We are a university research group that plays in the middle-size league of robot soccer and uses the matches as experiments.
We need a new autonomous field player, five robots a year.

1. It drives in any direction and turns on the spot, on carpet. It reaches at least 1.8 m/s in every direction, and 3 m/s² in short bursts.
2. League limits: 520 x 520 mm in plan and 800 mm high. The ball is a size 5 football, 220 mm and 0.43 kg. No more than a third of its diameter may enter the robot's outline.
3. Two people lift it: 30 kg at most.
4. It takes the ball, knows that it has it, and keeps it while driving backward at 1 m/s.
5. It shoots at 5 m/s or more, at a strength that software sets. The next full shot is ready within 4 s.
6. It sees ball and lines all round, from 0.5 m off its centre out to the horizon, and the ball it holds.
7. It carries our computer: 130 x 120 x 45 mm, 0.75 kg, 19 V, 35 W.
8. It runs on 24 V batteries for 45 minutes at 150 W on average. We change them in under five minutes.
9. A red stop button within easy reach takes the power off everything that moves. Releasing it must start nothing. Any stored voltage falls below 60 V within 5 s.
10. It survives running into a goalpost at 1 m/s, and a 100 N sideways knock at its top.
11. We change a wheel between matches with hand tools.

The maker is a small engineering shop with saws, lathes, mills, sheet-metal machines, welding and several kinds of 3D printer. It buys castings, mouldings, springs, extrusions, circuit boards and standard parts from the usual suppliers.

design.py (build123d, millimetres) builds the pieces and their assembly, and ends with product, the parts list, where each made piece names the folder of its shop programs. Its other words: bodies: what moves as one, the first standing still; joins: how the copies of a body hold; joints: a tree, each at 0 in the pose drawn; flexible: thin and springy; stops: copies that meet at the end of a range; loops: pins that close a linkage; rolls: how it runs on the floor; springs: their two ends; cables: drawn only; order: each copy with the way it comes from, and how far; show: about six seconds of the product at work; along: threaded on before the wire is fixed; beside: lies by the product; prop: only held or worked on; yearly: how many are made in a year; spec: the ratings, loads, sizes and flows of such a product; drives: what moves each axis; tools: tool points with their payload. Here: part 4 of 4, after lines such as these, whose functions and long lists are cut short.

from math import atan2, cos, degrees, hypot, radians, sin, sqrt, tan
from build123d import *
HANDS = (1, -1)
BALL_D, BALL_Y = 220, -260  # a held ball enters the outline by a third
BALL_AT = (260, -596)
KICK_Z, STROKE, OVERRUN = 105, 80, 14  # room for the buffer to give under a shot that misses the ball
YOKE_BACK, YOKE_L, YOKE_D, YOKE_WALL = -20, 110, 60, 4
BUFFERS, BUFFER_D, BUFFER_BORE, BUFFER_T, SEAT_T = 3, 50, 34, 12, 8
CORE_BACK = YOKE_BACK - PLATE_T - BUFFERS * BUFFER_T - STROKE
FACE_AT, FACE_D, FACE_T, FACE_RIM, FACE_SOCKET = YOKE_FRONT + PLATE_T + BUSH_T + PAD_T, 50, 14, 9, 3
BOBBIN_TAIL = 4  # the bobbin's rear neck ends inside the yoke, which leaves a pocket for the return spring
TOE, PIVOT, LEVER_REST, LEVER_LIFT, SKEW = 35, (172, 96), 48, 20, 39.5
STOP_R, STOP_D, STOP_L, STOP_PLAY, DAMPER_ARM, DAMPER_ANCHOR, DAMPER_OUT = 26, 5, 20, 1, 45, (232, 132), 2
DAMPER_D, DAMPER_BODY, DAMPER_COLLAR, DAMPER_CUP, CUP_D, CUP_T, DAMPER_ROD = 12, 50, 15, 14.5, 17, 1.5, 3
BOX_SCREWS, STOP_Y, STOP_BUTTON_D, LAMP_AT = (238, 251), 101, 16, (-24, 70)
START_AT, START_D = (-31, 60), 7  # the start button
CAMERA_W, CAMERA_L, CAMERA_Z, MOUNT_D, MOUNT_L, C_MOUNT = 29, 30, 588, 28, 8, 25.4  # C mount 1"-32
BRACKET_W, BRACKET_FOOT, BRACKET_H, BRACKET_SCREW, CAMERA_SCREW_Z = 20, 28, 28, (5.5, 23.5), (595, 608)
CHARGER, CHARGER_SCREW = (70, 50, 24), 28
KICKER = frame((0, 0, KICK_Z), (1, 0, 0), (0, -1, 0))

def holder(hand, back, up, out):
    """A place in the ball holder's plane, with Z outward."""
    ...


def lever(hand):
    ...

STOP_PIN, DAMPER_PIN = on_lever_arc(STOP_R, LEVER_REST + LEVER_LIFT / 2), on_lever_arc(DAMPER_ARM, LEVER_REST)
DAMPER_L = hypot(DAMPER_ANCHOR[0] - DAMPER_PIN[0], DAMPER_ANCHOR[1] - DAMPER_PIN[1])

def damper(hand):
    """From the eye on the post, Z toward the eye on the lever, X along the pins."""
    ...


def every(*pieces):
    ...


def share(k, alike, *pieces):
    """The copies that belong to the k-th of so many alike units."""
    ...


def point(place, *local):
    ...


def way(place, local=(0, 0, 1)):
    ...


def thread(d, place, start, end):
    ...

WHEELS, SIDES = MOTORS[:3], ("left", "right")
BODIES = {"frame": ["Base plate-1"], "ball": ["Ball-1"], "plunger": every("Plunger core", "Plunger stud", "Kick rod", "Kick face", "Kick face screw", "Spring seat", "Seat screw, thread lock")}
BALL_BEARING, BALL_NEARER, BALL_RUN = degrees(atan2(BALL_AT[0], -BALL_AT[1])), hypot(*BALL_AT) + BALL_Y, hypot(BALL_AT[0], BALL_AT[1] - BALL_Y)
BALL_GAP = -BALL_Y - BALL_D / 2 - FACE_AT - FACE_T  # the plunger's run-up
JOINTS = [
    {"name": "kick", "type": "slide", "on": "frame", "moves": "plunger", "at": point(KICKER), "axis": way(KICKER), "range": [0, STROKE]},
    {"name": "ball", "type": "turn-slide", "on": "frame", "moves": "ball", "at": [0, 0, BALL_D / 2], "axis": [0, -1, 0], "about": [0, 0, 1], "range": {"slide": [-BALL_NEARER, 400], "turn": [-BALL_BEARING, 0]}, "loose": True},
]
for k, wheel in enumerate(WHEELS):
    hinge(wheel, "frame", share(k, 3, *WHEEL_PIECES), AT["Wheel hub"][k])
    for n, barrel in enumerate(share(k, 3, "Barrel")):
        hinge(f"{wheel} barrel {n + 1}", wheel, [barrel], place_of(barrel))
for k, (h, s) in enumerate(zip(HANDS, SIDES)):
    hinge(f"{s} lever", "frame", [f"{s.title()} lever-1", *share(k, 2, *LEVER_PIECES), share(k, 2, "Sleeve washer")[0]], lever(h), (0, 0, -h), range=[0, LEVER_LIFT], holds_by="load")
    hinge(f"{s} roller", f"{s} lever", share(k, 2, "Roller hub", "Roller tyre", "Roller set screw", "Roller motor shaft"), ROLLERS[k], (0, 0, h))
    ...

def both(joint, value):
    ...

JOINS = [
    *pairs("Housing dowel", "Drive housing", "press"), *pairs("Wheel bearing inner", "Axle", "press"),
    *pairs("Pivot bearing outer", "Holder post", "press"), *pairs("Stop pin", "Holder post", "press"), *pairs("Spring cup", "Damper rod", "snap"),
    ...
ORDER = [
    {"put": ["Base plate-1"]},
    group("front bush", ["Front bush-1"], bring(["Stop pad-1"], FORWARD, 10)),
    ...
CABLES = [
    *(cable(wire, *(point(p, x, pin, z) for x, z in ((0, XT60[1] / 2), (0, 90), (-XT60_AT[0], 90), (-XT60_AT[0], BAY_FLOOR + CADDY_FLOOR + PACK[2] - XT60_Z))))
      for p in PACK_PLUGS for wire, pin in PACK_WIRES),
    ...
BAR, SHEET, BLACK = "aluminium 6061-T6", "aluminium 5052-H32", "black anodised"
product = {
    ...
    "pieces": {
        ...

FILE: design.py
        "Strut foot": {"folder": "strut_foot", "material": BAR, "finish": BLACK},
        "Strut screw": {"bought": "ISO7380 M6x16", "finish": "blackened steel"},
        "Foot screw": {"bought": "ISO7380 M6x40", "finish": "blackened steel"},
        "Computer tray": {"folder": "computer_tray", "material": SHEET, "finish": BLACK},
        "Tower shelf": {"folder": "tower_shelf", "material": SHEET, "finish": BLACK},
        "Clinch nut": {"bought": "CLINCH M4"},
        "Tray grommet": {"bought": "grommet for a 34 mm hole in 2 mm sheet", "material": "rubber", "finish": "black rubber", "grams": 3},
        "Shelf grommet": {"bought": "grommet for a 30 mm hole in 2 mm sheet", "material": "rubber", "finish": "black rubber", "grams": 3},
        "Shelf screw": {"bought": "ISO10642 M4x25", "finish": "blackened steel"},
        "Head plate": {"folder": "head_plate", "material": BAR, "finish": BLACK},
        "Head grommet": {"bought": "grommet for a 36 mm hole in 6 mm plate", "material": "rubber", "finish": "black rubber", "grams": 3},
        "Head screw": {"bought": "ISO10642 M6x20", "finish": "blackened steel"},
        "Front cover": {"folder": "front_cover", "material": "ABS", "finish": "black plastic"},
        "Cover rib": {"folder": "cover_rib", "material": "ABS", "finish": "dark grey plastic"},
        "Top panel": {"folder": "top_panel", "material": "ABS", "finish": "black plastic"},
        "Side panel": {"folder": "side_panel", "material": "ABS", "finish": "black plastic"},
        "Panel screw": {"bought": "ISO7380 M4x8", "finish": "blackened steel"},
        "Side patch": {"bought": "self-adhesive hook tape 32 x 50", "material": "fabric", "finish": "dark grey plastic", "grams": 1},
        "Switch box": {"folder": "switch_box", "material": "PA12", "finish": "black plastic"},
        "Switch box screw": {"bought": "ISO7380 M4x10", "finish": "blackened steel"},
        "Stop button": {"bought": "emergency stop button, latching, 16 mm, 1 NC contact, 24 V 3 A", "material": "PA6", "finish": "#c0281e plastic", "grams": 10, "threads": [{**thread(STOP_BUTTON_D, Location(), 0, -10), "male": True, "pitch": 1}]},
        "Button nut": {"bought": "ring nut M16 x 1", "material": "PA6", "finish": "black plastic", "grams": 0.3, "threads": [{**thread(STOP_BUTTON_D, Location(), 0, 3), "pitch": 1}]},
        "Start button": {"bought": "push button, momentary, 7 mm, 1 NO contact, 24 V 1 A", "material": "PA6", "finish": "black plastic", "grams": 2, "threads": [{**thread(START_D, Location(), 0, 6), "male": True, "pitch": 0.75}]},
        "Start nut": {"bought": "thin nut M7 x 0.75", "material": "steel", "finish": "blackened steel", "grams": 0.7, "threads": [{**thread(START_D, Location(), 0, 2), "pitch": 0.75}]},
        "Main switch": {"bought": "SWITCH rocker"},
        "Status lamp": {"bought": "LED 5", "finish": "#3050ff plastic"},
        "Card tape": {"bought": "self-adhesive hook-and-loop square 36 x 36", "material": "fabric", "finish": "black plastic", "grams": 1.5},
        "Number card": {"folder": "number_card", "material": "card", "finish": "#2f8fd8 plastic"},
        "Camera mount": {"folder": "camera_mount", "material": BAR, "finish": BLACK},
        "Camera bracket": {"folder": "camera_bracket", "material": SHEET, "finish": "aluminium"},
        "Bracket screw": {"bought": "ISO7045 M3x8", "finish": "blackened steel"},
        "Camera": {"bought": "USB 3 colour camera 29 x 29 x 30, C mount, 5 V 3 W", "material": BAR, "finish": "black paint", "grams": 45, "threads": [*(thread(3, Pos(0, CAMERA_W / 2, z - CAMERA_Z) * Rot(-90, 0, 0), 0, -5.5) for z in CAMERA_SCREW_Z), thread(C_MOUNT, Pos(0, 0, CAMERA_L + MOUNT_L), 0, -5)]},
        "Camera screw": {"bought": "ISO7045 M3x6", "finish": "blackened steel"},
        "Lens": {"bought": "C mount lens 6 mm f/1.4", "material": BAR, "finish": "black paint", "grams": 85, "threads": [{**thread(C_MOUNT, Location(), 0, -4), "male": True}]},
        "Camera housing": {"folder": "camera_housing", "material": BAR, "finish": BLACK},
        "Camera housing screw": {"bought": "ISO4762 M4x65", "finish": "blackened steel"},
        "Clear tube": {"folder": "clear_tube", "material": "acrylic", "finish": "clear"},
        "Tube O-ring": {"bought": "ORING 79x1.5"},
        "Tube screw": {"bought": "ISO7045 M3x6", "finish": "blackened steel"},
        "Mirror holder": {"folder": "mirror_holder", "material": BAR, "finish": BLACK},
        "Mirror": {"folder": "mirror", "material": BAR, "finish": "polished aluminium"},
        "Needle": {"folder": "needle", "material": "resin", "finish": "black plastic"},
        "Shade": {"folder": "shade", "material": "ABS", "finish": "#77828f plastic"},
        "Shade washer": {"bought": "mudguard washer 5.3 x 20 x 1.5", "material": "steel", "finish": "blackened steel", "grams": 3.4},
        "Mirror screw": {"bought": "ISO7380 M5x12", "finish": "blackened steel"},
        "Battery tray": {"folder": "battery_tray", "material": "PA12", "finish": "black plastic"},
        "Bay socket": {"bought": "XT60 plug, male half, 60 A", "material": "PA6", "finish": "yellow plastic", "grams": 4},
        "Battery caddy": {"folder": "battery_caddy", "material": "PA12", "finish": "black plastic"},
        "Pack plug": {"bought": "XT60 plug, female half, 60 A", "material": "PA6", "finish": "yellow plastic", "grams": 3.5},
        "Battery": {"bought": "NiMH battery pack 24 V 3.3 Ah, 40 A peak, with thermal breaker and lead", "material": "steel", "finish": "#2b6cb0 plastic", "grams": 1250},
        "Battery strap": {"bought": "hook-and-loop strap 20 x 400", "material": "fabric", "finish": "black plastic", "grams": 7, "flexible": True},
        "Floor screw": {"bought": "ISO7380 M4x10", "finish": "blackened steel"},
        "Capacitor box": {"folder": "capacitor_box", "material": "PA12", "finish": "grey plastic"},
        "Kick capacitor": {"bought": "electrolytic capacitor 1800 uF 450 V, 51 x 105, screw terminals", "material": BAR, "finish": "#1d3f8a plastic", "grams": 290},
        "Kicker board": {"folder": "kicker_board", "material": "FR4", "finish": "green plastic"},
        "Capacitor lid": {"folder": "capacitor_lid", "material": "PC", "finish": "clear"},
        "Lid grommet": {"bought": "grommet for an 18 mm hole in 3 mm sheet", "material": "rubber", "finish": "black rubber", "grams": 1.5},
        "Box screw": {"bought": "TAPPING 2.9x9.5"},
        "Capacitor charger": {"bought": "isolated flyback capacitor charger module, 24 V in, 400 V 45 W out, potted", "material": "PBT-GF30", "finish": "black plastic", "grams": 150, "threads": [thread(3, p, 0, 7) for p in [Pos(h * CHARGER_SCREW, 0, 0) for h in HANDS]]},
        "Charger screw": {"bought": "ISO7045 M3x8", "finish": "blackened steel"},
        "Converter": {"bought": "DC-DC converter, 24 V in, 19 V 5 A out, potted", "material": BAR, "finish": "aluminium", "grams": 260},
        "Contactor": {"bought": "DC contactor, 1 NO contact 48 V 80 A, coil 24 V 7 W, with foot", "material": "PA6-GF30", "finish": "black plastic", "grams": 190},
        "Standoff": {"bought": "STANDOFF M3x10"},
        "Driver board": {"folder": "driver_board", "material": "FR4", "finish": "green plastic"},
        "Power board": {"folder": "power_board", "material": "FR4", "finish": "green plastic"},
        "Control board": {"folder": "control_board", "material": "FR4", "finish": "green plastic"},
        "Board screw": {"bought": "ISO7045 M3x6", "finish": "blackened steel"},
        "Computer stop": {"bought": "STANDOFF M3x10"},
        "Computer pad": {"folder": "computer_pad", "material": "foam", "finish": "dark grey foam"},
        "Computer": {"bought": "mini PC 130 x 120 x 45 with wireless LAN, 19 V 35 W", "material": BAR, "finish": "dark grey paint", "grams": 750},
        "Computer strap": {"bought": "hook-and-loop strap 20 x 400", "material": "fabric", "finish": "black plastic", "grams": 7, "flexible": True},
        "Compass": {"bought": "compass and inertial sensor, USB, 5 V, on adhesive tape", "material": "ABS", "finish": "#d0701e plastic", "grams": 20},
        "Ball": {"bought": "football, size 5", "material": "PVC", "finish": "#ff4a08 plastic", "grams": 430, "prop": True},
    },
    "bodies": BODIES,
    "joins": JOINS,
    "joints": JOINTS,
    "loops": [{"between": [f"{s} damper rod", f"{s} lever"], "at": point(holder(h, *DAMPER_PIN, DAMPER_OUT)), "axis": way(lever(h))} for h, s in zip(HANDS, SIDES)],
    "stops": [
        {"joint": "kick", "at": 0, "between": ["Kick face-1", "Stop pad-1"]}, {"joint": "kick", "at": STROKE, "between": ["Spring seat-1", f"Buffer ring-{BUFFERS}"]},
        *({"joint": f"{s} lever", "at": end, "between": [f"{s.title()} lever-1", pin]} for s, pin in zip(SIDES, every("Stop pin")) for end in (0, LEVER_LIFT)),
    ],
    "springs": [
        {"copy": "Return spring-1", "from": ["plunger", point(KICKER, 0, 0, CORE_BACK)], "to": ["frame", point(KICKER, 0, 0, YOKE_BACK - BOBBIN_TAIL)]},
        *({"copy": spring, "from": [f"{s} damper", point(damper(h), 0, 0, DAMPER_COLLAR)], "to": [f"{s} damper rod", point(damper(h), 0, 0, DAMPER_L - DAMPER_CUP - CUP_T)]} for h, s, spring in zip(HANDS, SIDES, every("Damper spring"))),
    ],
    "drives": [
        *({"joint": wheel, "by": share(k, 3, "Wheel motor", "Wheel motor shaft"), "rated": 1.4, "peak": 4.5, "speed": 2400} for k, wheel in enumerate(WHEELS)),
        *({"joint": f"{s} roller", "by": share(k, 2, "Roller motor", "Roller motor shaft"), "rated": 0.2, "peak": 0.5, "speed": 4200} for k, s in enumerate(SIDES)),
        {"joint": "kick", "by": ["Kicker coil-1", "Plunger core-1"], "rated": 250, "peak": 450, "speed": 6000},  # pulsed only: "rated" is the mean force of one shot
    ],
    "tools": [{"on": "Kick face-1", "at": point(KICKER, 0, 0, FACE_AT + FACE_T), "payload_kg": 0.43}],
    "rolls": {"along": [BALL_AT[0] / BALL_RUN, (BALL_AT[1] - BALL_Y) / BALL_RUN, 0], "wheels": [[wheel, *share(k, 3, "Barrel")] for k, wheel in enumerate(WHEELS)]},
    "beside": ["Ball-1"],
    "cables": CABLES,
    "order": ORDER,
    "show": [
        {"move": {"roll": BALL_RUN - 25, "ball.turn": -BALL_BEARING, "ball.slide": 30 - BALL_NEARER, **both("roller", 720)}, "seconds": 2.2},
        {"move": {"roll": BALL_RUN, "ball.slide": -BALL_NEARER, **both("lever", 9.5), **both("roller", 1080)}, "seconds": 0.6},
        {"move": {"roll": BALL_RUN - 250, **both("roller", 2160)}, "seconds": 1.5},
        {"move": {"kick": BALL_GAP}, "seconds": 0.15, "steady": True},
        {"move": {"kick": STROKE, "ball.slide": STROKE - BALL_GAP - BALL_NEARER}, "seconds": 0.06, "steady": True},
        {"move": {"ball.slide": 100, **both("lever", 0)}, "seconds": 0.6, "steady": True},
        {"move": {"kick": 0, "ball.slide": 400}, "seconds": 0.9},
    ],
    "spec": {"grams": 25000, "size": [500, None, 797], "volts": 24, "watts": 150, "run_hours": 0.75},
}
